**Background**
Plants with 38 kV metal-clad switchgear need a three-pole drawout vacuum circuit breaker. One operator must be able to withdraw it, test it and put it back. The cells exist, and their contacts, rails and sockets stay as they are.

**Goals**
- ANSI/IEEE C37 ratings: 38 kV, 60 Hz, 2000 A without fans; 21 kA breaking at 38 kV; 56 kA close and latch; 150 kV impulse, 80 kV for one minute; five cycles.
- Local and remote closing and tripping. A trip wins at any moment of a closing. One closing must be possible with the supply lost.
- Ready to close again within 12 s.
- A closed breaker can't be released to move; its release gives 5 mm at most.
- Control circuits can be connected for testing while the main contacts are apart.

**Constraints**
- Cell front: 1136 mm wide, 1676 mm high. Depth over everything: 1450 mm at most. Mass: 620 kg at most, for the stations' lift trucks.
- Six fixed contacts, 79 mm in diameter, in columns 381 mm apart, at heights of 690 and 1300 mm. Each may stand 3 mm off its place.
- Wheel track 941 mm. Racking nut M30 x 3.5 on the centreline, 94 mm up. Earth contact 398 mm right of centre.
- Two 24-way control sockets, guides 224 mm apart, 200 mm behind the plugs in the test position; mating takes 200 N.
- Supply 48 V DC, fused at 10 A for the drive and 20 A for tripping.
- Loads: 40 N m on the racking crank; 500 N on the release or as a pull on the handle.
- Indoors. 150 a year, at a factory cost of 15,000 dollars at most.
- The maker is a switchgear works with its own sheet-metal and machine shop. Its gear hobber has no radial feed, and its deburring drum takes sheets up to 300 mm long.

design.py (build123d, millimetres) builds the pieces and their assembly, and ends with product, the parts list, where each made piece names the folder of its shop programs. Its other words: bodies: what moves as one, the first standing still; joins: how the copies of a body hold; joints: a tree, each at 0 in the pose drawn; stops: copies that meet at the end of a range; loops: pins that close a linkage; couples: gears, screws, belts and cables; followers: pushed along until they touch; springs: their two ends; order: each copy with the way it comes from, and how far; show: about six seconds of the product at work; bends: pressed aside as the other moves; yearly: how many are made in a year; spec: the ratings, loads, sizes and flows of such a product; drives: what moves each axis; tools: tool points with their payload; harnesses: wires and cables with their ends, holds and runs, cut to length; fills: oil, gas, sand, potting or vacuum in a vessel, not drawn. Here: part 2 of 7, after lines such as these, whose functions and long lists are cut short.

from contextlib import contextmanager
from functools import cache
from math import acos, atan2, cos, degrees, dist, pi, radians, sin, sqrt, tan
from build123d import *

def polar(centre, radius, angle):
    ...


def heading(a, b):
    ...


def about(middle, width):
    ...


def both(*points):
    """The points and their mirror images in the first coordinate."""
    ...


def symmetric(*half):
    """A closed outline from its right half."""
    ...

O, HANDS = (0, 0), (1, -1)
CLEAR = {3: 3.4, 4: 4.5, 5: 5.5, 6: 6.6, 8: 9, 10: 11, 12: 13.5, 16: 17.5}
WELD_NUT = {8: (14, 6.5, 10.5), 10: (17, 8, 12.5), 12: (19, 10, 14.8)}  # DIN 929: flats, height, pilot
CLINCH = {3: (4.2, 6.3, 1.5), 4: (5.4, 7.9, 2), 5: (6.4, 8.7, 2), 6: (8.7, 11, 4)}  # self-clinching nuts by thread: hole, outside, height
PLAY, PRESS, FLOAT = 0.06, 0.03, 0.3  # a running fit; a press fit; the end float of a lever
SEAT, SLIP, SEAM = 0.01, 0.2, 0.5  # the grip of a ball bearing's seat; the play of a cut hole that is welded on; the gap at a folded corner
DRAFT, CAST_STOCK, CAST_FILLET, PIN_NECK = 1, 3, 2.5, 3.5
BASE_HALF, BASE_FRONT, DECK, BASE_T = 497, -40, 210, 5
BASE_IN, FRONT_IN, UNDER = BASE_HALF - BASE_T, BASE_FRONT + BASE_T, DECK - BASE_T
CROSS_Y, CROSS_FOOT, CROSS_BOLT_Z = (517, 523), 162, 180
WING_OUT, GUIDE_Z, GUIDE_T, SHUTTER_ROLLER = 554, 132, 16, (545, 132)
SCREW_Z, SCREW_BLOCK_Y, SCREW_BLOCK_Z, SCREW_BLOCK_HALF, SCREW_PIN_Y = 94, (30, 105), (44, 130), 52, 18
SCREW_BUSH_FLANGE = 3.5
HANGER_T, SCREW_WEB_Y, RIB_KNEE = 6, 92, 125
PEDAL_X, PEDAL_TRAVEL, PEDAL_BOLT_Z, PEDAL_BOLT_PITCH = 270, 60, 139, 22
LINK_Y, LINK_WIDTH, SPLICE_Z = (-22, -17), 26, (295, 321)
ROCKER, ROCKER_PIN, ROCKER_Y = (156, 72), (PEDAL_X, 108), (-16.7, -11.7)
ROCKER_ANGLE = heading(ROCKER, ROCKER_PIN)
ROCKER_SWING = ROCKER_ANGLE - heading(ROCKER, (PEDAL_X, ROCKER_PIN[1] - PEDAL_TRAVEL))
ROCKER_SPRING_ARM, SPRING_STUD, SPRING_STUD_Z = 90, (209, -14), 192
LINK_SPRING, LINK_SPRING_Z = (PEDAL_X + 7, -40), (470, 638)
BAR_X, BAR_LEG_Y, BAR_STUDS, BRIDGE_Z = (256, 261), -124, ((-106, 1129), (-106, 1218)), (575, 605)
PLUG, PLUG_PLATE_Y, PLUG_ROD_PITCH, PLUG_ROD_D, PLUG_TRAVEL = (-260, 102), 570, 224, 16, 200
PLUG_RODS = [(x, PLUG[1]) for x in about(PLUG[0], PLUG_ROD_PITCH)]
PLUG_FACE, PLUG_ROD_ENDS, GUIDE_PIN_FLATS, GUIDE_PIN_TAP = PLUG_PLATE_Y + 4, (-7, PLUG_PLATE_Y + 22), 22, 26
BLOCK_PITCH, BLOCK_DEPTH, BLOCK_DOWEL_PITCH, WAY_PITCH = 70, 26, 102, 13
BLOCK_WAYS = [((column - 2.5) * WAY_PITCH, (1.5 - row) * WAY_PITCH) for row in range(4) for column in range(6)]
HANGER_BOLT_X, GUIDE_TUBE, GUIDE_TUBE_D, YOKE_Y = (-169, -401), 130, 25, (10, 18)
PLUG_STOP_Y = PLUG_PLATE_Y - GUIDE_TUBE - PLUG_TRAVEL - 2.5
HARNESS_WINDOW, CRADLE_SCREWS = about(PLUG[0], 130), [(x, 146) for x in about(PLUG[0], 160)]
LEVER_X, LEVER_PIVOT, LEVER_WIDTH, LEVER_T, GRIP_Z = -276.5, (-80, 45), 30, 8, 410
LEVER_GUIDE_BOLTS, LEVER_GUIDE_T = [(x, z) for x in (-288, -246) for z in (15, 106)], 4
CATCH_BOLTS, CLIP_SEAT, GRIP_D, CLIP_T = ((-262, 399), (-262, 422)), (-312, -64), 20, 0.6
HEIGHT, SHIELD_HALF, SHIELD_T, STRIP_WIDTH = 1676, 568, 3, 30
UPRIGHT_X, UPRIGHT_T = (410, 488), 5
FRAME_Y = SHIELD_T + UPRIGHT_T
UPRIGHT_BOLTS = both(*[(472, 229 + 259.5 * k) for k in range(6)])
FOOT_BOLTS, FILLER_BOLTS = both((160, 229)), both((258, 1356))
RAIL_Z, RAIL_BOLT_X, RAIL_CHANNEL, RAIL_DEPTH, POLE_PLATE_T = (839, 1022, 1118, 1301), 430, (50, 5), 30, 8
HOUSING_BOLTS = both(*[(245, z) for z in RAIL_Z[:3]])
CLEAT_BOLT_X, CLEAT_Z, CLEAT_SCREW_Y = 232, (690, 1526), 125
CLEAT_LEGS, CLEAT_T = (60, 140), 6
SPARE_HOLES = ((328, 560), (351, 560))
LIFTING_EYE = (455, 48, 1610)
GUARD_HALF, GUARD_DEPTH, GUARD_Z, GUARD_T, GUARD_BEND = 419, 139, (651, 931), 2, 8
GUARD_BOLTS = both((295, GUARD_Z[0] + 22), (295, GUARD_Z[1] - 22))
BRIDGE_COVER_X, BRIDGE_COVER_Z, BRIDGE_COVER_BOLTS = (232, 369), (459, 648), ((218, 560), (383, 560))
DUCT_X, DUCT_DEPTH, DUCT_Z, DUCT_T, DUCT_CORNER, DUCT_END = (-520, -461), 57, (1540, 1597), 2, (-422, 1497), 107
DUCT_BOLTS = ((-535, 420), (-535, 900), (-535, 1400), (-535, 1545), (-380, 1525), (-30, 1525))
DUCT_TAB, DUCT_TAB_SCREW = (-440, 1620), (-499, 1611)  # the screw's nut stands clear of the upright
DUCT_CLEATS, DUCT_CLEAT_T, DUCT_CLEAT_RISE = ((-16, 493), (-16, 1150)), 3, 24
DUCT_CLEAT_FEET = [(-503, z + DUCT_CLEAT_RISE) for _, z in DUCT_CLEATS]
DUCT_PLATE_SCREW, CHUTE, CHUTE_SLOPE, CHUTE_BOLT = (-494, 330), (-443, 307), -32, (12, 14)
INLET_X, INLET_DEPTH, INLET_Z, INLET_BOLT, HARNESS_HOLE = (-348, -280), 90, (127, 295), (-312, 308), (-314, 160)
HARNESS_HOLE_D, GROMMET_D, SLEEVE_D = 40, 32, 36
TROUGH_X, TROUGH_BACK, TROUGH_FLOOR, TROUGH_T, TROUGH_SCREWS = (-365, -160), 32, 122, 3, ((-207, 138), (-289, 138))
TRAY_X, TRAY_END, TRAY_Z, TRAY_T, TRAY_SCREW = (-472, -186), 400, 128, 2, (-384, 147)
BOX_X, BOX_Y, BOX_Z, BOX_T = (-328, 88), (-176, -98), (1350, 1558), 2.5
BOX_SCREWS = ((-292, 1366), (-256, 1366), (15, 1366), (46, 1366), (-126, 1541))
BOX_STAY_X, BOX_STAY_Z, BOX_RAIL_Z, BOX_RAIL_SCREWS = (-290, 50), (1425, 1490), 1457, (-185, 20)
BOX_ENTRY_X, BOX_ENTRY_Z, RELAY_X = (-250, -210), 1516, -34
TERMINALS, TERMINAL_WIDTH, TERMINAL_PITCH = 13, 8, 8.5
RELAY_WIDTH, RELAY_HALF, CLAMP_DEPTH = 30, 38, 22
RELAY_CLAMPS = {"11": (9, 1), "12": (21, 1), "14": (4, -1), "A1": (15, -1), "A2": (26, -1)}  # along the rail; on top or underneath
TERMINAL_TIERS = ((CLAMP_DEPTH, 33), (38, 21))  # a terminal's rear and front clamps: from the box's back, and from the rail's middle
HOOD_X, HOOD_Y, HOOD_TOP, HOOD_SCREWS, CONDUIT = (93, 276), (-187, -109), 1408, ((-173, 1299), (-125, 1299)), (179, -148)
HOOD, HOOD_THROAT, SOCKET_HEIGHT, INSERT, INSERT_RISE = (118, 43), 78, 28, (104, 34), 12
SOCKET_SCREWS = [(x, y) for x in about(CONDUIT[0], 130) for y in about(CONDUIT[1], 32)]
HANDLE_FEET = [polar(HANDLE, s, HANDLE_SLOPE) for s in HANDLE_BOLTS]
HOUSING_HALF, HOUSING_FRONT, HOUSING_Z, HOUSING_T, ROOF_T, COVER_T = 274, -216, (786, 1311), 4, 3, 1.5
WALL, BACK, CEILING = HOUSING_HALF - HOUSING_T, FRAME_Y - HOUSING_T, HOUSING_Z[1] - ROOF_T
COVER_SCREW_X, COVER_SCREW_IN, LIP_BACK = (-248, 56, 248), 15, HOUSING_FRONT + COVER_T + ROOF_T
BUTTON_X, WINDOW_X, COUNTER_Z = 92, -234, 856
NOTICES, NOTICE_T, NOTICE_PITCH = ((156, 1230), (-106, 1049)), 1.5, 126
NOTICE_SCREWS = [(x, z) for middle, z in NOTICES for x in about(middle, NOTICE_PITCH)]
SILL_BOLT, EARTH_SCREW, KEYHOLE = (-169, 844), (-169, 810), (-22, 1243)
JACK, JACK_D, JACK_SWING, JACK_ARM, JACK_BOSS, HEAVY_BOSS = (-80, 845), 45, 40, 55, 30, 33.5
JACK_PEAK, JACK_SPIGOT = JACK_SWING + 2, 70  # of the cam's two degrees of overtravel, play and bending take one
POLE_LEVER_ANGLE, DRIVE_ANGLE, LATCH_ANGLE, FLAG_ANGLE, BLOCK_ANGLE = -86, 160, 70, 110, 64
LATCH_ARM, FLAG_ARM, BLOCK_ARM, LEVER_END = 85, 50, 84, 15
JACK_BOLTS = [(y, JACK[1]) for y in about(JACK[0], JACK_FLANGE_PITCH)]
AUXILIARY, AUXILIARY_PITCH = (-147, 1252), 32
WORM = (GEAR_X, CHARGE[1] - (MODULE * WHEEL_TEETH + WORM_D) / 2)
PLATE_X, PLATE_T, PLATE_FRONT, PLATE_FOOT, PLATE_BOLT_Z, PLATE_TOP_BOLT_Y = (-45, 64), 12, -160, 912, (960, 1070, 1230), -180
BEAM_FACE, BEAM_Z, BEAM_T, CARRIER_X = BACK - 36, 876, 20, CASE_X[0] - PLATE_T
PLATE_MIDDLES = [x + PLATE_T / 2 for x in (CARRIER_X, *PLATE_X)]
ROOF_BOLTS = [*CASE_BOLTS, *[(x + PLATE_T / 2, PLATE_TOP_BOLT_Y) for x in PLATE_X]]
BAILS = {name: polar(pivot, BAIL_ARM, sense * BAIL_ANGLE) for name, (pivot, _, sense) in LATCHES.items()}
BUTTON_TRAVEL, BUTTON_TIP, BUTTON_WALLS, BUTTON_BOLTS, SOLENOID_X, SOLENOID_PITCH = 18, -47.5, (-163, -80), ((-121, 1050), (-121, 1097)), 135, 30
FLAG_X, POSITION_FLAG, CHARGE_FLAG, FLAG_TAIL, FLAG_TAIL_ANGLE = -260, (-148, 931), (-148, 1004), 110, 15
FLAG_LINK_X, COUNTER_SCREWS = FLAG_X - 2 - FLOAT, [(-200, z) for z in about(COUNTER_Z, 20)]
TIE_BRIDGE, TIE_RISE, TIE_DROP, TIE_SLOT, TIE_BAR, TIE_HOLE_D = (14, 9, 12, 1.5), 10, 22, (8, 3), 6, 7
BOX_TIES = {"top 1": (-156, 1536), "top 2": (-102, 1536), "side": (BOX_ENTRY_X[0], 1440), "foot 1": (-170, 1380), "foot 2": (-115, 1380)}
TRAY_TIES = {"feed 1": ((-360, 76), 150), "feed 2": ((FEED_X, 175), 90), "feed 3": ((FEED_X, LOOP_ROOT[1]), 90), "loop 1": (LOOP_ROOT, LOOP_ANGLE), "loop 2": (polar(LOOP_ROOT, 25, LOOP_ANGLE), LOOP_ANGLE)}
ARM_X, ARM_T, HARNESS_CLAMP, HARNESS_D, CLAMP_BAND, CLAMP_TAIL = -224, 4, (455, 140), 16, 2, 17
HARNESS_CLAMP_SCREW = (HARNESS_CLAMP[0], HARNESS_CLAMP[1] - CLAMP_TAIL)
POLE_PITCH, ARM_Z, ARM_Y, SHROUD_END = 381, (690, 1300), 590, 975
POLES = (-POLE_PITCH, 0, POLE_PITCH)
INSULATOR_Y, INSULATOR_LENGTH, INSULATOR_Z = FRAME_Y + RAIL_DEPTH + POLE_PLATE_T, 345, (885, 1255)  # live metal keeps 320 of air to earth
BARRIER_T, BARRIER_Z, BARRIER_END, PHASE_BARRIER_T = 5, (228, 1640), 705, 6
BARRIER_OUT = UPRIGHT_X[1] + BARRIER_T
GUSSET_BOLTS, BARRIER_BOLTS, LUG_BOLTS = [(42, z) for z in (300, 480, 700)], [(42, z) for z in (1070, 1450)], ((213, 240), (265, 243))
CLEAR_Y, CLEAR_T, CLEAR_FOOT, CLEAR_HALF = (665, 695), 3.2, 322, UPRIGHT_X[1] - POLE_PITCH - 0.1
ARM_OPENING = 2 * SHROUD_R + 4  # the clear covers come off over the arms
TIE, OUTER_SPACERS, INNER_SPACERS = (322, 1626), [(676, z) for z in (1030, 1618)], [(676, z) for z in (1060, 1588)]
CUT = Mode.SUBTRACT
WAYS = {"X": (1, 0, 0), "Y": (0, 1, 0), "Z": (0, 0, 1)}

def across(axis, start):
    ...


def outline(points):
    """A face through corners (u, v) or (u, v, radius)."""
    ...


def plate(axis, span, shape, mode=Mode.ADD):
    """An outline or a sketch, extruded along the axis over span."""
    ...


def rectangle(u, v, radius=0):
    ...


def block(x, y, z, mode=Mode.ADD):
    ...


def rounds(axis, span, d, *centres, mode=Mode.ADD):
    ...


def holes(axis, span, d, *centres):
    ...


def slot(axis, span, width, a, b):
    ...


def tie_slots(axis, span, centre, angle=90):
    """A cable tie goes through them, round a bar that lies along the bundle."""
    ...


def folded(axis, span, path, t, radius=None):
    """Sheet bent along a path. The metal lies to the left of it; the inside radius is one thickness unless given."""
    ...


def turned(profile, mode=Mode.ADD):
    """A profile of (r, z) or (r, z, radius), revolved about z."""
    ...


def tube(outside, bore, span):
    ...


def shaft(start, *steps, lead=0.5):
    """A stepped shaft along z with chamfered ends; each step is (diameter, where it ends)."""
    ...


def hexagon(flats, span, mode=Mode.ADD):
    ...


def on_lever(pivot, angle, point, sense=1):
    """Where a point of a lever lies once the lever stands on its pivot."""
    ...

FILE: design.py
@cache
def make_right_upright():
    with BuildPart() as piece:
        folded("Z", (DECK, BARRIER_Z[1]), [(UPRIGHT_X[0], SHIELD_T), (UPRIGHT_X[1], SHIELD_T), (UPRIGHT_X[1], 70)], UPRIGHT_T, 4)
        holes("Y", (0, FRAME_Y), WELD_NUT[8][2], *UPRIGHT_BOLTS[::2])
        holes("Y", (0, FRAME_Y), CLEAR[12], *[(RAIL_BOLT_X, z) for z in RAIL_Z])
        holes("X", UPRIGHT_X, CLEAR[8], *GUSSET_BOLTS)
        holes("X", UPRIGHT_X, WELD_NUT[8][2], *BARRIER_BOLTS)
    return piece.part


def make_left_upright():
    with BuildPart() as piece:
        mirror(make_right_upright(), Plane.YZ)
        holes("Y", (0, FRAME_Y), CLINCH[6][1] + 2, on_lever(CHUTE, CHUTE_SLOPE, CHUTE_BOLT))
    return piece.part


def make_lifting_lug():
    """Takes a shackle of 1 t behind the shield's top edge"""
    _, y, z = LIFTING_EYE
    with BuildPart() as piece:
        plate("X", about(0, 10), [(FRAME_Y, z - 90), (y + 28, z - 22, 28), (y + 28, z + 28, 25), (FRAME_Y, z + 28)])
        holes("X", about(0, 10), 25, (y, z))
    return piece.part


# Racking screw

def make_screw_hanger():
    """Runs on under the deck as a rib, which takes the screw's thrust to the cross member."""
    (front, rear), seat, end = SCREW_BLOCK_Y, SCREW_BLOCK_Z[1], CROSS_Y[0]
    with BuildPart() as piece:
        plate("X", about(0, HANGER_T), [(front, seat), (rear, seat), (RIB_KNEE, CROSS_FOOT, 25), (end, CROSS_FOOT), (end, UNDER - 6), (end - 6, UNDER), (front - 40, UNDER)])
    return piece.part


def make_screw_web():
    half = SCREW_BLOCK_HALF - HANGER_T
    with BuildPart() as piece:
        plate("Y", about(0, HANGER_T), symmetric((half, SCREW_BLOCK_Z[1]), (half, UNDER - 6), (half - 6, UNDER)))
    return piece.part


def make_screw_block():
    with BuildPart() as piece:
        block((-SCREW_BLOCK_HALF, SCREW_BLOCK_HALF), SCREW_BLOCK_Y, SCREW_BLOCK_Z)
        holes("Y", SCREW_BLOCK_Y, 32, (0, SCREW_Z))
    return piece.part


def make_screw_bush():
    with BuildPart() as piece:
        turned([(12.5, -21.5), (16, -21.5), (16, 0), (19.5, 0), (19.5, SCREW_BUSH_FLANGE), (12.5, SCREW_BUSH_FLANGE)])
    return piece.part


def make_racking_screw():
    """M30, with a pilot that finds the cell's nut. Shoulder and collar each float on their bush, which takes up the sawn block's scatter."""
    shoulder = SCREW_BLOCK_Y[1] + SCREW_BUSH_FLANGE + FLOAT
    with BuildPart() as piece:
        turned([(0, 9), (12.5 - PLAY / 2, 9), (12.5 - PLAY / 2, shoulder), (15, shoulder), (15, 660), (7, 690), (0, 690)])
        hexagon(19, (-9, 9))
        holes("X", (-15, 15), 6, (0, SCREW_PIN_Y))
    return piece.part


def make_screw_collar():
    half = SCREW_BLOCK_Y[0] - SCREW_BUSH_FLANGE - FLOAT - SCREW_PIN_Y
    with BuildPart() as piece:
        tube(40, 25, (-half, half))
        holes("X", (-20, 20), 6)
    return piece.part


# Pedal and interlock

def make_pedal():
    face, tread = BASE_FRONT - 1, 107
    with BuildPart() as piece:
        folded("X", about(0, 58), [(-116, tread), (face, tread), (face, 160)], BASE_T, 1.5 * BASE_T)
        for hand in HANDS:
            plate("Z", (tread, tread + BASE_T), [(hand * 29, -116), (hand * 29, -109), (hand * 22, -116)], CUT)
        holes("Y", (face - BASE_T, face), CLEAR[6], *both((PEDAL_BOLT_PITCH / 2, PEDAL_BOLT_Z)))
        holes("Y", (face - BASE_T, face), 4, *both((20, 153)))
    return piece.part


def make_pedal_spacer():
    """Slides in the front wall's slot; under a heavy foot its shoulders bear on the wall and keep the link straight."""
    span, shoulder = (BASE_FRONT - 1, LINK_Y[0]), FRONT_IN + 0.5
    with BuildPart() as piece:
        plate("Z", about(PEDAL_BOLT_Z, 20), symmetric((18.5, span[0]), (18.5, shoulder), (23, shoulder), (23, span[1])))
        holes("Y", span, 6, *both((PEDAL_BOLT_PITCH / 2, PEDAL_BOLT_Z)))
    return piece.part


def make_toe_plate():
    with BuildPart() as piece:
        block(about(PEDAL_X - 8, 38), (BASE_FRONT - 52, BASE_FRONT), (16, 21))
    return piece.part


def make_lower_link():
    with BuildPart() as piece:
        block(about(0, LINK_WIDTH), LINK_Y, (ROCKER_PIN[1] - 14, SPLICE_Z[1] + 12))
        holes("Y", LINK_Y, 8, (0, ROCKER_PIN[1]))
        holes("Y", LINK_Y, CLEAR[8], *[(0, z) for z in SPLICE_Z])
    return piece.part


def make_upper_link():
    span = (LINK_Y[0] - 5, LINK_Y[0])
    with BuildPart() as piece:
        block(about(0, LINK_WIDTH), span, (SPLICE_Z[0] - 12, BRIDGE_Z[1] + 15))
        for z in SPLICE_Z:  # the slots set the pedal to the operator's height
            slot("Y", span, CLEAR[8], (0, z - 2), (0, z + 2))
        holes("Y", span, 5, (LINK_SPRING[0] - PEDAL_X, LINK_SPRING_Z[0]))
    return piece.part


def make_spring_post():
    hook = -LINK_SPRING[1]
    with BuildPart() as piece:
        shaft(-SHIELD_T, (8, 0), (20, 3), (12, hook - 11), (7, hook + 11), (12, hook + 14))
    return piece.part


def make_interlock_bridge():
    with BuildPart() as piece:
        block((0, 5), (BAR_LEG_Y - 10, LINK_Y[0] - 5), (BRIDGE_Z[0] - 15, BRIDGE_Z[1] + 15))
        holes("X", (0, 5), CLEAR[6], *[(BAR_LEG_Y, z) for z in BRIDGE_Z])
    return piece.part


def make_interlock_bar():
    """Going down, its ramps free the trip latch and then the close latch; its shoulder meets the blocking lever of a closed breaker."""
    front, back = about(BAR_LEG_Y, 20)
    low, high, foot, closed = BUTTON_TIP, BUTTON_TIP + BUTTON_TRAVEL - 0.2, BRIDGE_Z[0] - 15, radians(BLOCK_ANGLE + JACK_SWING)
    heel, toe = [JACK[1] + (BLOCK_ARM + 12 - (y - JACK[0]) * cos(closed)) / sin(closed) for y in (back, -85)]  # the shoulder, 2 clear of the lever's round end
    with BuildPart() as piece:
        plate("X", BAR_X, [(front, foot), (back, foot), (back, heel, 3), (-85, toe), (-85, 962), (low, 994), (low, 1007), (high, 1033, 8), (high, 1068), (low, 1078),
                           (low, 1177), (high, 1203, 8), (high, 1214), (-93, 1232), (-93, 1292, 4), (-119, 1292, 4), (-119, 1050), (front, 1000)])
        for y, z in BAR_STUDS:
            slot("X", BAR_X, 12.3, (y, z + 0.15), (y, z + PEDAL_TRAVEL - 0.15))
        holes("X", BAR_X, CLEAR[6], *[(BAR_LEG_Y, z) for z in BRIDGE_Z])
    return piece.part


def make_bar_stud():
    with BuildPart() as piece:
        shaft(0, (12, WALL - BAR_X[0] + 0.2), (20, WALL - BAR_X[0] + 4))
        holes("Z", (0, 20), 8)
    return piece.part


def make_bar_spacer():
    with BuildPart() as piece:
        tube(20, 12.2, (0, WALL - BAR_X[1] - 0.2))
    return piece.part


def make_rocker():
    with BuildPart() as piece:
        plate("Z", (0, 5), rectangle((-116, 133), (-14, 14), 2))
        holes("Z", (0, 5), 12)
        holes("Z", (0, 5), 5, (ROCKER_SPRING_ARM, 0))
        slot("Z", (0, 5), 10.2, (PEDAL_X - ROCKER[0] - 1, 0), (dist(ROCKER, ROCKER_PIN) + 1, 0))
    return piece.part


def make_rocker_stud():
    seat = ROCKER_Y[0] - FRONT_IN
    with BuildPart() as piece:
        shaft(-15, (8, 0), (20, seat - 0.1), (12 - PLAY, seat + 5.2), (8, seat + 19))
    return piece.part


def make_screw_shutter():
    """Covers the racking port until the pedal is down; drawn from the rocker's pivot."""
    notch = polar(O, dist(ROCKER, (0, SCREW_Z)), heading(ROCKER, (0, SCREW_Z)) + ROCKER_SWING - ROCKER_ANGLE)
    with BuildPart() as piece:
        plate("Z", (0, 5), [(-92, -10), (-92, 40), (-128, 96, 8), (-172, 84, 8), (-182, -10)])
        holes("Z", (0, 5), 32, notch)
    return piece.part


def make_position_stop():
    """Drops into the notches of the cell's floor rail."""
    with BuildPart() as piece:
        folded("Z", (0, 40), [(-86, 8), (-86, -42), (-30, -42), (-30, 8)], 4)
    return piece.part


def make_spring_stud():
    with BuildPart() as piece:
        shaft(SPRING_STUD_Z - 7, (14, UNDER), (8, DECK + 28))
        holes("Y", (-7, 7), 5, (0, SPRING_STUD_Z))
    return piece.part


# Control plugs

def make_plug_hanger():
    left, right, web = -424, -116, CROSS_Y[0]
    span = (web - BASE_T, web)
    with BuildPart() as piece:
        folded("Z", (78, 198), [(right, web - 60), (right, web), (left, web), (left, web - 60)], BASE_T)
        plate("Y", span, rectangle(HARNESS_WINDOW, (60, 158), 6), CUT)
        holes("Y", span, CLINCH[6][0], *CRADLE_SCREWS)
        holes("Y", span, CLEAR[6], TRAY_SCREW)
        holes("Y", span, GUIDE_TUBE_D + SLIP, *PLUG_RODS)
        holes("Y", span, CLEAR[10], *[(x, CROSS_BOLT_Z) for x in HANGER_BOLT_X])
    return piece.part


def make_harness_cradle():
    """Shuts the hanger's window from below, and keeps the harness off the floor."""
    half = HARNESS_WINDOW[1] - PLUG[0]
    with BuildPart() as piece:
        plate("Y", (0, 4), symmetric((78, 31), (78, 45), (94, 45), (94, CROSS_FOOT - 3)))
        plate("Y", (0, 4), symmetric((half, 58, 15), (half, CROSS_FOOT)), CUT)
        holes("Y", (0, 4), CLEAR[6], *[(x - PLUG[0], z) for x, z in CRADLE_SCREWS])
    return piece.part


def make_guide_tube():
    with BuildPart() as piece:
        tube(GUIDE_TUBE_D, PLUG_ROD_D + 0.4, (0, GUIDE_TUBE))
    return piece.part


def make_plug_rod():
    with BuildPart() as piece:
        shaft(PLUG_ROD_ENDS[0], (12, YOKE_Y[1]), (PLUG_ROD_D, PLUG_PLATE_Y), (12, PLUG_ROD_ENDS[1]), lead=1)
        holes("X", about(0, PLUG_ROD_D), 5, (0, PLUG_STOP_Y))
    return piece.part


def make_guide_pin():
    """Holds the plate on its rod, and leads the plugs into the cell's sockets."""
    shank, length = 66, 110
    with BuildPart() as piece:
        hexagon(GUIDE_PIN_FLATS, (0, length))
        turned([(0, 0), (13, 0), (13, shank), (2, length), (0, length)], Mode.INTERSECT)
        holes("Z", (0, GUIDE_PIN_TAP), 12)
    return piece.part


def make_plug_plate():
    t, half, flat, lip = PLUG_FACE - PLUG_PLATE_Y, 84, 64, 26
    with BuildPart() as piece:
        plate("Z", (0, t), symmetric((flat, 2 * t - half), (135, -13), (135, 13), (flat, half - 2 * t)))
        folded("X", (-flat, flat), [(-half, lip), (-half, 0), (half, 0), (half, lip)], t)
        for hand in HANDS:
            plate("Y", (-half, half), [(hand * flat, 10), (hand * flat, lip), (hand * 34, lip)], CUT)
        plate("Z", (0, t), rectangle(about(0, 82), about(0, 120), 3), CUT)
        holes("Z", (0, t), 12 + SLIP, *both((PLUG_ROD_PITCH / 2, 0)))
        holes("Z", (0, t), 11, *both((BLOCK_DOWEL_PITCH / 2, 0)))
        holes("Z", (0, t), CLEAR[6], *both(*[(BLOCK_DOWEL_PITCH / 2, v) for v in about(0, BLOCK_PITCH)]))
    return piece.part


def make_harness_arm():
    """Rides with the plugs and takes the harness's pull off their pins"""
    t, x, (y, z), foot = ARM_T, PLUG[0] + BLOCK_DOWEL_PITCH / 2, HARNESS_CLAMP_SCREW, (PLUG_PLATE_Y - ARM_T, PLUG_PLATE_Y)
    (low, high), web, tip = about(PLUG[1], BLOCK_PITCH + 20), (ARM_X, ARM_X + t), y - 12
    with BuildPart() as piece:
        folded("Z", (low, high), [(x + 12, PLUG_PLATE_Y), (ARM_X, PLUG_PLATE_Y), (ARM_X, tip)], t)
        plate("X", web, [(tip, low), (PLUG_PLATE_Y - 24, low), (PLUG_PLATE_Y - 60, z - 10, 15), (tip, z - 10)], CUT)
        holes("Y", foot, CLEAR[6], *[(x, v) for v in about(PLUG[1], BLOCK_PITCH)])
        holes("Y", foot, CLEAR[10], (x, PLUG[1]))
        holes("X", web, 5, HARNESS_CLAMP_SCREW)
    return piece.part


def make_harness_clamp():
    """Band and rubber lining as one"""
    middle, span = HARNESS_D / 2 + CLAMP_BAND, about(0, 12)
    with BuildPart() as piece:
        rounds("X", span, 2 * middle, (0, middle))
        block(span, (0, CLAMP_TAIL + 6), (0, CLAMP_BAND))
        holes("X", span, HARNESS_D, (0, middle))
        holes("Z", (0, CLAMP_BAND), CLEAR[5], (0, CLAMP_TAIL))
    return piece.part


def make_plug_block():
    dowels = both((BLOCK_DOWEL_PITCH / 2, 0))
    with BuildPart() as piece:
        plate("Z", (0, BLOCK_DEPTH), rectangle(about(0, 128), about(0, 58), 4))
        rounds("Z", (BLOCK_DEPTH, BLOCK_DEPTH + 2), 22, *dowels)
        for hand in HANDS:
            block((hand * 49, hand * 58), (hand * 15, hand * 28), (BLOCK_DEPTH, BLOCK_DEPTH + 2))
        holes("Z", (0, BLOCK_DEPTH + 2), CLEAR[6], *dowels)
        holes("Z", (0, BLOCK_DEPTH), 5, *BLOCK_WAYS)
    return piece.part


def make_plug_pin():
    with BuildPart() as piece:
        turned([(0, -BLOCK_DEPTH), (2.5, -BLOCK_DEPTH), (2.5, 0), (3.2, 0), (3.2, 2), (2, 2), (2, 18, 1.5), (0, 18)])
    return piece.part


def make_plug_dowel():
    with BuildPart() as piece:
        turned([(0, 0), (6.5, 0), (6.5, 24), (1.5, 40), (0, 40)])
        holes("Z", (0, 17), 6)
    return piece.part


def make_plug_yoke():
    half, z = PLUG_ROD_PITCH / 2, PLUG[1]
    with BuildPart() as piece:
        plate("Y", YOKE_Y, symmetric((half + 19, 38, 3), (half + 19, z + 16, 3), (half - 19, z + 16, 3), (half - 19, 74, 3)))
        holes("Y", YOKE_Y, 12 + SLIP, *both((half, z)))
    return piece.part


def make_yoke_tongue():
    y, z = LEVER_PIVOT
    with BuildPart() as piece:
        plate("X", (0, LEVER_T), [(y - 15, z - 15, 6), (YOKE_Y[0], z - 15), (YOKE_Y[0], z + 29), (y - 15, z + 29, 6)])
        holes("X", (0, LEVER_T), 10, LEVER_PIVOT)
    return piece.part


def make_lever_stop():
    """The raised lever meets its front, the lowered lever's tail its underside; drawn from the pivot"""
    edge = LEVER_WIDTH / 2
    with BuildPart() as piece:
        block((edge, edge + 40), (edge, edge + 14), (0, LEVER_T))
    return piece.part


def make_plug_lever():
    reach = GRIP_Z - LEVER_PIVOT[1]
    with BuildPart() as piece:
        plate("Z", (0, LEVER_T), rectangle((-32, reach + 20), about(0, LEVER_WIDTH), 5))
        holes("Z", (0, LEVER_T), 10.2)
        holes("Z", (0, LEVER_T), GRIP_D + SLIP, (reach, 0))
        holes("Z", (0, LEVER_T), 8, (reach - 27, 0))
    return piece.part


def make_lever_grip():
    with BuildPart() as piece:
        shaft(-64, (GRIP_D, 136), lead=2)
    return piece.part


def make_lever_catch():
    t, web, (x, y) = 3, LEVER_X - 5, CLIP_SEAT
    with BuildPart() as piece:
        folded("Z", about(GRIP_Z, 42), [(-250, 0), (web, 0), (web, y + t), (x - 13, y + t)], t)
        for hand in HANDS:
            block((x - 13, web + t), (y, y + 3 * t), (GRIP_Z + hand * 12, GRIP_Z + hand * 21), CUT)
        holes("Y", (-t, 0), CLEAR[6], *CATCH_BOLTS)
        holes("Y", (y, y + t), CLINCH[4][0], (x, GRIP_Z))
    return piece.part


def make_lever_clip():
    """Its jaws are sprung a tenth into the grip."""
    r, t, back, width = GRIP_D / 2 - 0.1, CLIP_T, CLIP_SEAT[1] - LEVER_PIVOT[0], about(0, 20)
    with BuildPart() as piece:
        rounds("X", width, 2 * (r + t))
        plate("X", width, rectangle((0, back), about(0, 13), 1 + t))
        plate("X", width, [(-7, 7.6), (-14, 11.6), (-14, -11.6), (-7, -7.6)])
        holes("X", width, 2 * r)
        plate("X", width, rectangle((0, back - t), about(0, 13 - 2 * t), 1), CUT)
        plate("X", width, [(-7, 6.9), (-14, 10.9), (-14, -10.9), (-7, -6.9)], CUT)
        holes("Y", (back - t, back), CLEAR[4])
    return piece.part


def make_lever_guide():
    """Tongue and lowered lever slide through its window, whose wings pass the pivot bolt."""
    t, (left, right), top, z = LEVER_GUIDE_T, (-312, -222), 125, LEVER_PIVOT[1]
    span = (BASE_FRONT - t, BASE_FRONT)
    with BuildPart() as piece:
        block((left, right - 2 * t - 2), span, (5, top))
        folded("Z", (84, top), [(right, BASE_FRONT - 32), (right, BASE_FRONT), (left, BASE_FRONT)], t)
        plate("Y", span, rectangle((LEVER_X - LEVER_T - 2, LEVER_X + LEVER_T + 3), (z - 16, z + 30), 1), CUT)
        plate("Y", span, rectangle((LEVER_X - 26, LEVER_X + 20), about(z, 24), 2), CUT)
        holes("Y", span, CLEAR[8], *LEVER_GUIDE_BOLTS)
    return piece.part


# Shield, pole frame and barriers

def shield_nuts():
    return [*FILLER_BOLTS, *DUCT_BOLTS, DUCT_TAB_SCREW, *DUCT_CLEAT_FEET, *CATCH_BOLTS, INLET_BOLT, on_lever(CHUTE, CHUTE_SLOPE, CHUTE_BOLT)]


def make_shield():
    span, clip = (0, SHIELD_T), 15
    with BuildPart() as piece:
        plate("Y", span, symmetric((WING_OUT, DECK), (WING_OUT, 260), (SHIELD_HALF, 260), (SHIELD_HALF, HEIGHT - clip), (SHIELD_HALF - clip, HEIGHT)))
        block(about(0, 2 * HOUSING_HALF + 10), span, (HOUSING_Z[0] - 3, HOUSING_Z[1] + 20), CUT)
        for x in POLES:
            plate("Y", span, rectangle(about(x, 56), (738, 822), 10), CUT)
        holes("Y", span, 36, *both(*[(RAIL_BOLT_X, z) for z in RAIL_Z]))
        holes("Y", span, CLEAR[8], *UPRIGHT_BOLTS, *FOOT_BOLTS, *both(*[(CLEAT_BOLT_X, z) for z in CLEAT_Z]))
        holes("Y", span, CLEAR[6], *GUARD_BOLTS, *[(x, z) for x in BOX_STAY_X for z in BOX_STAY_Z])
        holes("Y", span, 8 + SLIP, *BRIDGE_COVER_BOLTS, *SPARE_HOLES, (LINK_SPRING[0], LINK_SPRING_Z[1]))
        holes("Y", span, CLINCH[6][0], *shield_nuts())
    return piece.part


def make_window_strip():
    """Shuts the gap beside the operator's housing."""
    with BuildPart() as piece:
        block(about(0, STRIP_WIDTH), (SHIELD_T, 2 * SHIELD_T), (GUARD_Z[1] - 10, HOUSING_Z[1] + 20))
    return piece.part


def make_shield_filler():
    half, top = HOUSING_HALF + 6, 1399
    with BuildPart() as piece:
        plate("Y", (-SHIELD_T, 0), symmetric((half, HOUSING_Z[1] + 1), (half, top - 25), (half - 25, top)))
        holes("Y", (-SHIELD_T, 0), CLEAR[6], *FILLER_BOLTS)
    return piece.part


def make_side_gusset():
    span = about(0, BASE_HALF - BARRIER_OUT)
    with BuildPart() as piece:
        plate("X", span, [(10, DECK + 4), (250, DECK + 4), (62, 745), (10, 745)])
        holes("X", span, CLEAR[8], *GUSSET_BOLTS, LUG_BOLTS[0])
    return piece.part


def make_cross_rail():
    (width, wall), length = RAIL_CHANNEL, about(0, 2 * RAIL_BOLT_X + 50)
    with BuildPart() as piece:
        block(length, about(0, width), (0, RAIL_DEPTH))
        block(length, about(0, width - 2 * wall), (wall, RAIL_DEPTH), CUT)
        holes("Z", (0, wall), WELD_NUT[12][2], *both((RAIL_BOLT_X, 0)))
        holes("Z", (0, wall), CLEAR[10], *both((HOUSING_BOLTS[0][0], 0)))
    return piece.part


def make_pole_plate():
    span = (INSULATOR_Y - POLE_PLATE_T, INSULATOR_Y)
    with BuildPart() as piece:
        plate("Y", span, rectangle(about(0, 100), (RAIL_Z[0] - 25, RAIL_Z[-1] + 25), 8))
        holes("Y", span, CLEAR[16], *[(0, z) for z in INSULATOR_Z])
    return piece.part

def make_outer_barrier():
    span, (foot, top) = about(0, BARRIER_T), BARRIER_Z
    with BuildPart() as piece:
        plate("X", span, [(10, foot), (BARRIER_END - 27, foot), (BARRIER_END - 27, foot + 28, 4), (BARRIER_END, foot + 28), (BARRIER_END, top), (10, top)])
        holes("X", span, CLEAR[8], *GUSSET_BOLTS, *BARRIER_BOLTS, *LUG_BOLTS)
        holes("X", span, CLEAR[6], TIE, *OUTER_SPACERS)
    return piece.part


def make_phase_barrier():
    span, front, step, rear = about(0, PHASE_BARRIER_T), 100, 365, 770
    with BuildPart() as piece:
        plate("X", span, [(front, 542), (step, 542, 4), (step, 362), (rear, 362), (rear, BARRIER_Z[1]), (front, BARRIER_Z[1])])
        holes("X", span, CLEAR[6], TIE, *OUTER_SPACERS, *INNER_SPACERS, *[(CLEAT_SCREW_Y, z) for z in CLEAT_Z])
    return piece.part


def make_barrier_cleat():
    """An insulating angle: no earthed metal reaches back between the poles"""
    x, t = (POLE_PITCH + PHASE_BARRIER_T) / 2, CLEAT_T
    with BuildPart() as piece:
        block((x, x + CLEAT_LEGS[0]), (SHIELD_T, SHIELD_T + t), about(0, 40))
        block((x, x + t), (SHIELD_T, SHIELD_T + CLEAT_LEGS[1]), about(0, 40))
        holes("Y", (SHIELD_T, SHIELD_T + t), CLEAR[8], (CLEAT_BOLT_X, 0))
        holes("X", (x, x + t), CLEAR[6], (CLEAT_SCREW_Y, 0))
    return piece.part


def tapped_rod(length):
    with BuildPart() as piece:
        rounds("Z", (0, length), 16)
        holes("Z", (0, 22), 6)
        holes("Z", (length - 22, length), 6)
    return piece.part


def make_barrier_tie():
    return tapped_rod(UPRIGHT_X[1] - (POLE_PITCH + PHASE_BARRIER_T) / 2)


def make_cover_spacer():
    return tapped_rod((POLE_PITCH - PHASE_BARRIER_T) / 2 - CLEAR_HALF)


def clear_shell(inset, rim):
    """The room inside a face that lies inset under a clear cover's outside, from its rim to its floor."""
    within, floor = inset + (rim - CLEAR_Y[0]) * tan(radians(DRAFT)), CLEAR_Y[1] - inset
    with BuildPart() as piece:
        mouth = outline(rectangle(about(0, 2 * (CLEAR_HALF - within)), (CLEAR_FOOT + within, BARRIER_Z[1] - within), 13 - within))
        extrude(across("Y", rim) * mouth, floor - rim, dir=WAYS["Y"], taper=DRAFT)
        fillet(piece.edges().group_by(Axis.Y)[-1], 8 - inset)
    return piece.part


def clear_cover(screws):
    outside, inside = clear_shell(0, CLEAR_Y[0]), clear_shell(CLEAR_T, CLEAR_Y[0] - 1)
    with BuildPart() as piece:
        add(outside)
        add(inside, mode=CUT)
        holes("Y", CLEAR_Y, ARM_OPENING, *[(0, z) for z in ARM_Z])
        holes("X", (-CLEAR_HALF, CLEAR_HALF), CLEAR[6], *screws)
    return piece.part


def make_outer_clear_cover():
    return clear_cover(OUTER_SPACERS)


def make_middle_clear_cover():
    return clear_cover(INNER_SPACERS)


# Guards and ducts

def make_shaft_guard():
    """Top and bottom wrap round onto the ends in mitred seams, which are welded and ground flush with the ball corners."""
    t, bend, (foot, top), face, inner, wrap = GUARD_T, GUARD_BEND, GUARD_Z, -GUARD_DEPTH, HOUSING_HALF + 1, 14
    flat, corner, ends, butt = GUARD_HALF - bend, face + bend, (-GUARD_HALF, GUARD_HALF), 0.05  # the welds are drawn as hairline gaps
    with BuildPart() as piece:
        folded("Z", (foot + bend, top - bend), [(-GUARD_HALF, 0), (-GUARD_HALF, face), (GUARD_HALF, face), (GUARD_HALF, 0)], t, bend - t)
        folded("X", (-flat, flat), [(0, top), (face, top), (face, foot), (0, foot)], t, bend - t)
        for z, way in zip((top, foot), HANDS):
            eave, seam, x = z - way * bend, z - way * (bend + wrap), way * GUARD_HALF
            folded("Y", (corner + butt, 0), [(x, seam), (x, z), (-x, z), (-x, seam)], t, bend - t)
            plate("X", ends, [(corner, eave), (corner + wrap + butt, seam - way * butt), (0, seam - way * butt), (0, seam), (corner + wrap + butt, seam), (corner + butt, eave)], CUT)
        block((-inner, inner), (face, 0), (HOUSING_Z[0] - 1, top), CUT)
        plate("X", (BAR_X[0] - 4, BAR_X[1] + 4), [(face, foot), (0, foot), (0, foot + bend), (corner, foot + bend)], CUT)
    return piece.part


def make_guard_tab():
    with BuildPart() as piece:
        folded("X", about(0, 30), [(-28, 0), (0, 0), (0, 32)], 3)
        holes("Y", (-3, 0), CLINCH[6][0], (0, 22 - GUARD_T))
    return piece.part


def make_bridge_cover():
    (left, right), t, face = BRIDGE_COVER_X, GUARD_T, -142
    with BuildPart() as piece:
        folded("Z", BRIDGE_COVER_Z, [(left - 26, -t), (left, -t), (left, face), (right, face), (right, -t), (right + 26, -t)], t)
        holes("Y", (-t, 0), CLEAR[8], *BRIDGE_COVER_BOLTS)
    return piece.part


def make_side_duct():
    (left, right), t = DUCT_X, DUCT_T
    with BuildPart() as piece:
        folded("Z", (318, DUCT_CORNER[1] - 1), [(left - 27, -t), (left, -t), (left, -DUCT_DEPTH), (right, -DUCT_DEPTH), (right, 0)], t)
        holes("Y", (-t, 0), CLEAR[6], *DUCT_BOLTS[:3])
        holes("Y", (-DUCT_DEPTH, 0), CLINCH[5][0], DUCT_PLATE_SCREW)
        holes("X", (right - t, right), CLEAR[6], *DUCT_CLEATS)
    return piece.part


def make_duct_cleat():
    """Its leg reaches over the head of the upright's bolt."""
    t, wall, y, x = DUCT_CLEAT_T, DUCT_X[1] - DUCT_T, DUCT_CLEATS[0][0], DUCT_CLEAT_FEET[0][0]
    with BuildPart() as piece:
        folded("Z", (-10, DUCT_CLEAT_RISE + 14), [(wall, y - 10), (wall, 0), (x - 10, 0)], t)
        block((x - 10, wall), (y + 8, 0), (-10, DUCT_CLEAT_RISE - 14), CUT)
        holes("X", (wall - t, wall), CLINCH[6][0], (y, 0))
        holes("Y", (-t, 0), CLEAR[6], (x, DUCT_CLEAT_RISE))
    return piece.part


def make_duct_corner():
    left, top, t, (right, foot) = DUCT_X[0], DUCT_Z[1], DUCT_T, DUCT_CORNER
    with BuildPart() as piece:
        folded("Z", (foot, top - 2 * t), [(left - 27, -t), (left, -t), (left, -DUCT_DEPTH), (right, -DUCT_DEPTH)], t)
        folded("X", (left + 2 * t, right), [(-t, DUCT_TAB[1]), (-t, top), (-DUCT_DEPTH, top), (-DUCT_DEPTH, foot)], t)
        block((DUCT_TAB[0], right), (-3 * t, 0), (top - t, DUCT_TAB[1]), CUT)
        holes("Y", (-t, 0), CLEAR[6], DUCT_BOLTS[3], DUCT_TAB_SCREW)
    return piece.part


def make_top_duct():
    (foot, top), t = DUCT_Z, DUCT_T
    with BuildPart() as piece:
        folded("X", (DUCT_CORNER[0] + 2, DUCT_END), [(0, top), (-DUCT_DEPTH, top), (-DUCT_DEPTH, foot), (-t, foot), (-t, foot - 27)], t)
        block((-350, -60), (11 - DUCT_DEPTH, 0), (foot - 27, foot + t), CUT)
        block((0, DUCT_END), (-3 * t, 0), (foot - 27, foot + t), CUT)
        holes("Y", (-t, 0), CLEAR[6], *DUCT_BOLTS[4:])
    return piece.part


def make_edge_trim():
    with BuildPart() as piece:
        plate("Z", about(0, 46), rectangle((-11, 3), about(0, DUCT_T + 5), 2))
        block((-11, 0), about(0, DUCT_T), about(0, 46), CUT)
    return piece.part


def make_duct_plate():
    span = (-DUCT_DEPTH - DUCT_T, -DUCT_DEPTH)
    with BuildPart() as piece:
        plate("Y", span, [(DUCT_X[0], 250), (-439, 250), (-439, 346, 55), (DUCT_X[0], 346)])
        holes("Y", span, CLEAR[5], DUCT_PLATE_SCREW)
    return piece.part


def make_duct_chute():
    t, face, length = DUCT_T, 1 - DUCT_DEPTH, 110
    with BuildPart() as piece:
        folded("X", (0, length), [(-t, 25), (-t, 0), (face, 0), (face, -44)], t)
        block((26, length), (-3 * t, 0), (-t, 25), CUT)
        holes("Y", (-t, 0), CLEAR[6], CHUTE_BOLT)
    return piece.part


def make_harness_inlet():
    (left, right), (foot, top), face, t = INLET_X, INLET_Z, -INLET_DEPTH, DUCT_T
    with BuildPart() as piece:
        folded("Z", (foot, top - 2 * t), [(left + t + SEAM, face), (right, face), (right, 0)], t)
        folded("X", (left + 2 * t, right - 2 * t), [(-t, top + 24), (-t, top), (face, top), (face, foot)], t)
        folded("Y", (face + 2 * t, -2 * t), [(right, top), (left, top), (left, foot)], t)  # the left wall hangs from the top
        block((left, left + t), (face, 0), (foot, top - 2 * t))
        block((right - t, right), (face + 2 * t, 0), (foot, top - t - SEAM))
        block((left, right), (BASE_FRONT - 0.5, 0), (foot, DECK + 0.5), CUT)
        block((left, left + t), (-DUCT_DEPTH + 4, 0), (DECK, 248), CUT)
        holes("Y", (-t, 0), CLEAR[6], INLET_BOLT)
    return piece.part


def make_harness_trough():
    """Carries the harness over the plugs' yoke."""
    t, flange = TROUGH_T, (FRONT_IN, FRONT_IN + TROUGH_T)
    with BuildPart() as piece:
        folded("X", TROUGH_X, [(FRONT_IN, HARNESS_HOLE[1]), (FRONT_IN, TROUGH_FLOOR), (TROUGH_BACK, TROUGH_FLOOR), (TROUGH_BACK, UNDER - 10)], t)
        holes("Y", flange, HARNESS_HOLE_D + 6, HARNESS_HOLE)
        holes("Y", flange, CLINCH[6][0], *TROUGH_SCREWS)
        holes("Y", (TROUGH_BACK - t, TROUGH_BACK), HARNESS_HOLE_D, HARNESS_HOLE)
    return piece.part


def make_harness_tray():
    """The harness's loop rolls on it, above the yoke and the rods, and leaves over a turned-down edge; its tail is screwed to the plug hanger"""
    (left, right), hanger, lip, floor = TRAY_X, CROSS_Y[0] - BASE_T, TRAY_Z + 30, (TRAY_Z, TRAY_Z + TRAY_T)
    with BuildPart() as piece:
        folded("Y", (TROUGH_BACK, TRAY_END), [(left, lip), (left, TRAY_Z), (right, TRAY_Z), (right, lip)], TRAY_T)
        folded("X", about(TRAY_SCREW[0], 56), [(TRAY_END, TRAY_Z), (hanger, TRAY_Z), (hanger, lip)], TRAY_T)
        folded("X", (right - 100, right - 6), [(TRAY_END + 14, TRAY_Z - 10), (TRAY_END + 14, floor[1]), (TRAY_END, floor[1])], TRAY_T)
        holes("Y", (hanger - TRAY_T, hanger), CLINCH[6][0], TRAY_SCREW)
        for centre, angle in TRAY_TIES.values():
            tie_slots("Z", floor, centre, angle)
    return piece.part


def tie_bridge(height):
    back, foot, width, t = TIE_BRIDGE
    heel = back / 2 + (height - t) * tan(radians(30))
    with BuildPart() as piece:
        folded("Y", about(0, width), symmetric((heel + foot, t), (heel, t), (back / 2, height)), t)
    return piece.part


def make_tie_bridge():
    """Spot welded on by its feet; a bundle is tied along its back"""
    return tie_bridge(TIE_RISE)


def make_tie_hanger():
    """Keeps the motor's wires below the tip of the cover's screw"""
    return tie_bridge(TIE_DROP)


# Terminal box and operator plug

def make_terminal_box():
    (left, right), (front, rear), (foot, top), t = BOX_X, BOX_Y, BOX_Z, BOX_T
    with BuildPart() as piece:
        folded("X", (left + 2 * t, right - 2 * t), [(front, foot + 28), (front, foot), (rear, foot), (rear, top), (front, top), (front, top - 28)], t)
        folded("Z", (foot + 2 * t, top - 2 * t), [(right, front + 2 * t), (right, rear), (left, rear), (left, front + 2 * t)], t)
        holes("Y", (front, front + t), CLINCH[6][0], *BOX_SCREWS)
        holes("Y", (rear - t, rear), CLEAR[6], *[(x, z) for x in BOX_STAY_X for z in BOX_STAY_Z])
        holes("Y", (rear - t, rear), CLINCH[5][0], *[(x, BOX_RAIL_Z) for x in BOX_RAIL_SCREWS])
        holes("Y", (rear - t, rear), GROMMET_D, *[(x, BOX_ENTRY_Z) for x in BOX_ENTRY_X])
        for name, centre in BOX_TIES.items():
            tie_slots("Y", (rear - t, rear), centre, 90 if name == "side" else 0)
    return piece.part


def make_terminal_box_cover():
    (left, right), front, (foot, top), t = BOX_X, BOX_Y[0], BOX_Z, BOX_T
    with BuildPart() as piece:
        folded("Z", (foot, top - t), [(left - t - 0.5, front + 12), (left - t - 0.5, front - t), (right + t + 0.5, front - t), (right + t + 0.5, front + 12)], t)
        folded("X", (left + t, right - t), [(front + 12, top + t + 0.5), (front - t, top + t + 0.5), (front - t, foot)], t)
        holes("Y", (front - t, front), CLEAR[6], *BOX_SCREWS)
    return piece.part


def make_box_stay():
    with BuildPart() as piece:
        folded("Z", (BOX_STAY_Z[0] - 16, BOX_STAY_Z[1] + 16), [(-14, BOX_Y[1]), (22, BOX_Y[1]), (22, 0), (-14, 0)], 3)
        holes("Y", (BOX_Y[1], 0), CLINCH[6][0], *[(0, z) for z in BOX_STAY_Z])
    return piece.part


def make_terminal_rail():
    """DIN rail 35 x 7.5"""
    with BuildPart() as piece:
        plate("X", (BOX_RAIL_SCREWS[0] - 15, BOX_RAIL_SCREWS[1] + 15), [(-y, z) for z, y in symmetric((13.5, 0), (13.5, 6.5), (17.5, 6.5), (17.5, 7.5), (12.5, 7.5), (12.5, 1))])
        for x in BOX_RAIL_SCREWS:
            slot("Y", (-1, 0), 5.3, (x - 4.85, 0), (x + 4.85, 0))
    return piece.part


def din_foot(width):
    """DIN foot: a recess of 35.2 whose hooks reach 1.5 behind the rail's lips."""
    block((0, width), (-7.5, -6.4), about(0, 35.2), CUT)
    block((0, width), (-7.5, 0), about(0, 32), CUT)


@cache
def make_terminal_block():
    """Two clamps at each end, so that every wire has its own"""
    ((_, reach), (_, step)), faces, middle = TERMINAL_TIERS, (30, 47), TERMINAL_WIDTH / 2
    with BuildPart() as piece:
        plate("X", (0, TERMINAL_WIDTH), [(-y, z) for z, y in symmetric((reach, 3), (reach, faces[0]), (step, faces[0]), (step, faces[1]))])
        din_foot(TERMINAL_WIDTH)
        for (depth, mouth), face in zip(TERMINAL_TIERS, faces):
            for end in HANDS:
                holes("Z", (end * (mouth - 10), end * mouth), 5, (middle, -depth))
                holes("Y", (-face, 3 - face), 5, (middle, end * (mouth - 6)))
    return piece.part


def make_end_clamp():
    with BuildPart() as piece:
        plate("X", (0, 8), [(-y, z) for z, y in symmetric((22, 3), (22, 20), (10, 35))])
        din_foot(8)
        holes("Y", (-35, -27), 5, (4, 0))
    return piece.part


def make_anti_pump_relay():
    with BuildPart() as piece:
        block((0, RELAY_WIDTH), (-30, -3), (-RELAY_HALF, RELAY_HALF))
        block((4, RELAY_WIDTH - 4), (-66, -30), about(0, 29))
        din_foot(RELAY_WIDTH)
        for x, end in RELAY_CLAMPS.values():
            holes("Z", (end * (RELAY_HALF - 10), end * RELAY_HALF), 5, (x, -CLAMP_DEPTH))
            holes("Y", (-30, -27), 6, (x, end * (RELAY_HALF - 6)))
    return piece.part


def make_grommet(hole, t):
    r = hole / 2
    with BuildPart() as piece:
        turned([(r - 4, -3), (r + 1.5, -3, 1), (r + 1.5, 0), (r, 0), (r, t), (r + 3, t), (r + 3, t + 3, 1), (r - 4, t + 3)])
    return piece.part


def make_plug_cover():
    (left, right), (front, rear), top, foot, t = HOOD_X, HOOD_Y, HOOD_TOP, HOUSING_Z[1] + 1, 2
    with BuildPart() as piece:
        folded("X", (left, right - 2 * t), [(rear, top), (front, top), (front, foot)], t)
        folded("Y", (front + 2 * t, rear - 2 * t), [(right, 1288), (right, top), (left, top)], t)
        folded("Z", (foot, top - 2 * t), [(right, front + t + SEAM), (right, rear), (left, rear)], t)  # the back is folded from the end
        block((right - t, right), (front + t + SEAM, rear - 2 * t), (1288, top - 2 * t))
        block((left, right), (front, front + t), (foot, top - 2 * t))
        holes("Z", (top - t, top), 49, CONDUIT)
        holes("X", (right - t, right), CLEAR[5], *HOOD_SCREWS)
    return piece.part


def make_operator_socket():
    """Bulkhead housing of size 24 B; the back of its insert stands in the roof's window"""
    with BuildPart() as piece:
        plate("Z", (0, 5), rectangle(about(0, 142), about(0, 44), 4))
        plate("Z", (5, SOCKET_HEIGHT), rectangle(*[about(0, size) for size in HOOD], 5))
        plate("Z", (-ROOF_T, SOCKET_HEIGHT + INSERT_RISE), rectangle(*[about(0, size) for size in INSERT], 4))
        for hand in HANDS:
            block(about(0, 70), (hand * HOOD[1] / 2, hand * (HOOD[1] / 2 + 3)), (12, SOCKET_HEIGHT + 16))  # the locking lever's cheeks
        holes("Z", (0, 5), CLEAR[4], *[(x - CONDUIT[0], y - CONDUIT[1]) for x, y in SOCKET_SCREWS])
    return piece.part


def make_operator_plug():
    """The hood, locked on its socket"""
    top = HOOD_TOP - 2 - HOUSING_Z[1]
    with BuildPart() as piece:
        plate("Z", (SOCKET_HEIGHT, 76), rectangle(*[about(0, size) for size in HOOD], 5))
        rounds("Z", (76, top), 56)
        plate("Z", (SOCKET_HEIGHT, SOCKET_HEIGHT + INSERT_RISE), rectangle(*[about(0, size + SLIP) for size in INSERT], 4), CUT)
        holes("Z", (HOOD_THROAT, top), 48)
    return piece.part


def make_conduit_clamp():
    with BuildPart() as piece:
        turned([(SLEEVE_D / 2, -12), (24, -12), (24, 0), (31, 0), (31, 5), (25, 5), (25, 8), (28, 8), (28, 27, 2), (SLEEVE_D / 2, 27)])
        for hand in HANDS:
            block((hand * 24, hand * 42), (-9, 3), (10, 26))
            rounds("Y", (-13, -9), 11, (hand * 35, 18))
            rounds("Y", (3, 24), 6, (hand * 35, 18))
    return piece.part


# Operator housing

def make_operator_housing():
    t, half, edge = HOUSING_T, HOUSING_HALF, HOUSING_FRONT + 10.5
    walls, right, left, back = (-half, half), (WALL, half), (-half, -WALL), (BACK, FRAME_Y)
    with BuildPart() as piece:
        folded("Z", HOUSING_Z, [(half, edge), (half, FRAME_Y), (-half, FRAME_Y), (-half, edge)], t)
        slot("X", walls, JACK_D + 2, JACK, (JACK[0], HOUSING_Z[0] - 30))
        holes("X", walls, JACK_SPIGOT + SLIP, JACK)
        plate("Y", back, rectangle(about(0, 56), (HOUSING_Z[0] - 20, 814), 10), CUT)
        holes("X", walls, WELD_NUT[8][2], *JACK_BOLTS, *HANDLE_FEET)
        holes("X", walls, CLEAR[16], SILL_BOLT)
        holes("X", walls, 35, (-68, 1069))
        holes("X", walls, 32, KEYHOLE)
        for hand in HANDS:
            block((hand * (WALL - t - 1), hand * half), (KEYHOLE[0], FRAME_Y), about(KEYHOLE[1], 22), CUT)
        holes("X", right, 15, (-110, 1252), (-163, 1218))
        holes("X", right, 6, (-194, 1023))
        holes("X", right, CLEAR[6], EARTH_SCREW)
        holes("X", right, CLEAR[8], *BAR_STUDS)
        holes("X", right, CLEAR[5], *[(y, AUXILIARY[1]) for y in about(AUXILIARY[0], AUXILIARY_PITCH)])
        holes("X", right, CLINCH[5][0], *HOOD_SCREWS)
        holes("X", left, 6, POSITION_FLAG, CHARGE_FLAG)
        holes("X", left, CLEAR[4], *COUNTER_SCREWS)
        holes("Y", back, WELD_NUT[10][2], *HOUSING_BOLTS)
        holes("Y", back, CLEAR[8], *[(x, z) for x in PLATE_MIDDLES for z in (BEAM_Z, *PLATE_BOLT_Z)])
    return piece.part


def make_housing_beam():
    """Takes the thrust of cam, latch and damper from the plates' feet to the side walls"""
    with BuildPart() as piece:
        plate("Z", about(BEAM_Z, BEAM_T), symmetric((WALL, BEAM_FACE), (WALL, BACK - 5), (WALL - 5, BACK)))
        holes("Y", (BEAM_FACE, BACK), CLEAR[8], *[(x, BEAM_Z) for x in PLATE_MIDDLES])
    return piece.part


def make_operator_roof():
    top, lip = HOUSING_Z[1], HOUSING_FRONT + COVER_T
    with BuildPart() as piece:
        folded("X", (-WALL, WALL), [(BACK, top), (lip, top), (lip, top - 24)], ROOF_T)
        chamfer(piece.edges().filter_by(Axis.Z).group_by(Axis.Y)[-1], HOUSING_T)
        holes("Y", (lip, lip + ROOF_T), CLINCH[6][0], *[(x, top - COVER_SCREW_IN) for x in COVER_SCREW_X])
        holes("Z", (CEILING, top), CLEAR[8], *ROOF_BOLTS)
        holes("Z", (CEILING, top), CLINCH[4][0], *SOCKET_SCREWS)
        plate("Z", (CEILING, top), rectangle(about(CONDUIT[0], 108), about(CONDUIT[1], 35), 4), CUT)
    return piece.part


def make_operator_sill():
    foot, lip, ear = HOUSING_Z[0], HOUSING_FRONT + COVER_T, SILL_BOLT[1] + 19
    with BuildPart() as piece:
        folded("X", about(0, 2 * WALL - 4 * ROOF_T), [(lip, foot + 24), (lip, foot), (-GUARD_DEPTH + 1, foot)], ROOF_T)
        folded("Y", about(SILL_BOLT[0], 37), [(-WALL, ear), (-WALL, foot), (WALL, foot), (WALL, ear)], ROOF_T)
        holes("X", (-WALL, WALL), CLEAR[16], SILL_BOLT)
        holes("X", (0, WALL), CLINCH[6][0], EARTH_SCREW)
        holes("Y", (lip, lip + ROOF_T), CLINCH[6][0], *[(x, foot + COVER_SCREW_IN) for x in COVER_SCREW_X])
    return piece.part


def make_operator_cover():
    half, face, (foot, top) = HOUSING_HALF, HOUSING_FRONT, HOUSING_Z
    span = (face, face + COVER_T)
    with BuildPart() as piece:
        folded("Z", (foot + 2, top - 3), [(-half, face + 10), (-half, face), (half, face), (half, face + 10)], COVER_T, 2.5)
        holes("Y", span, 32, WORM, *[(BUTTON_X, z) for _, z in BAILS.values()], *[(WINDOW_X, z) for z in (CHARGE_FLAG[1], POSITION_FLAG[1], COUNTER_Z)])
        holes("Y", span, CLEAR[6], *[(x, z) for x in COVER_SCREW_X for z in (foot + COVER_SCREW_IN, top - COVER_SCREW_IN)])
        holes("Y", span, CLINCH[3][0], *NOTICE_SCREWS)
    return piece.part


def blank_plate(width, height, t):
    with BuildPart() as piece:
        plate("Z", (0, t), rectangle(about(0, width), about(0, height), 1))
    return piece.part


def make_notice_plate():
    blank = blank_plate(136, 80, NOTICE_T)
    with BuildPart() as piece:
        add(blank)
        holes("Z", (0, NOTICE_T), CLEAR[3], *both((NOTICE_PITCH / 2, 0)))
    return piece.part
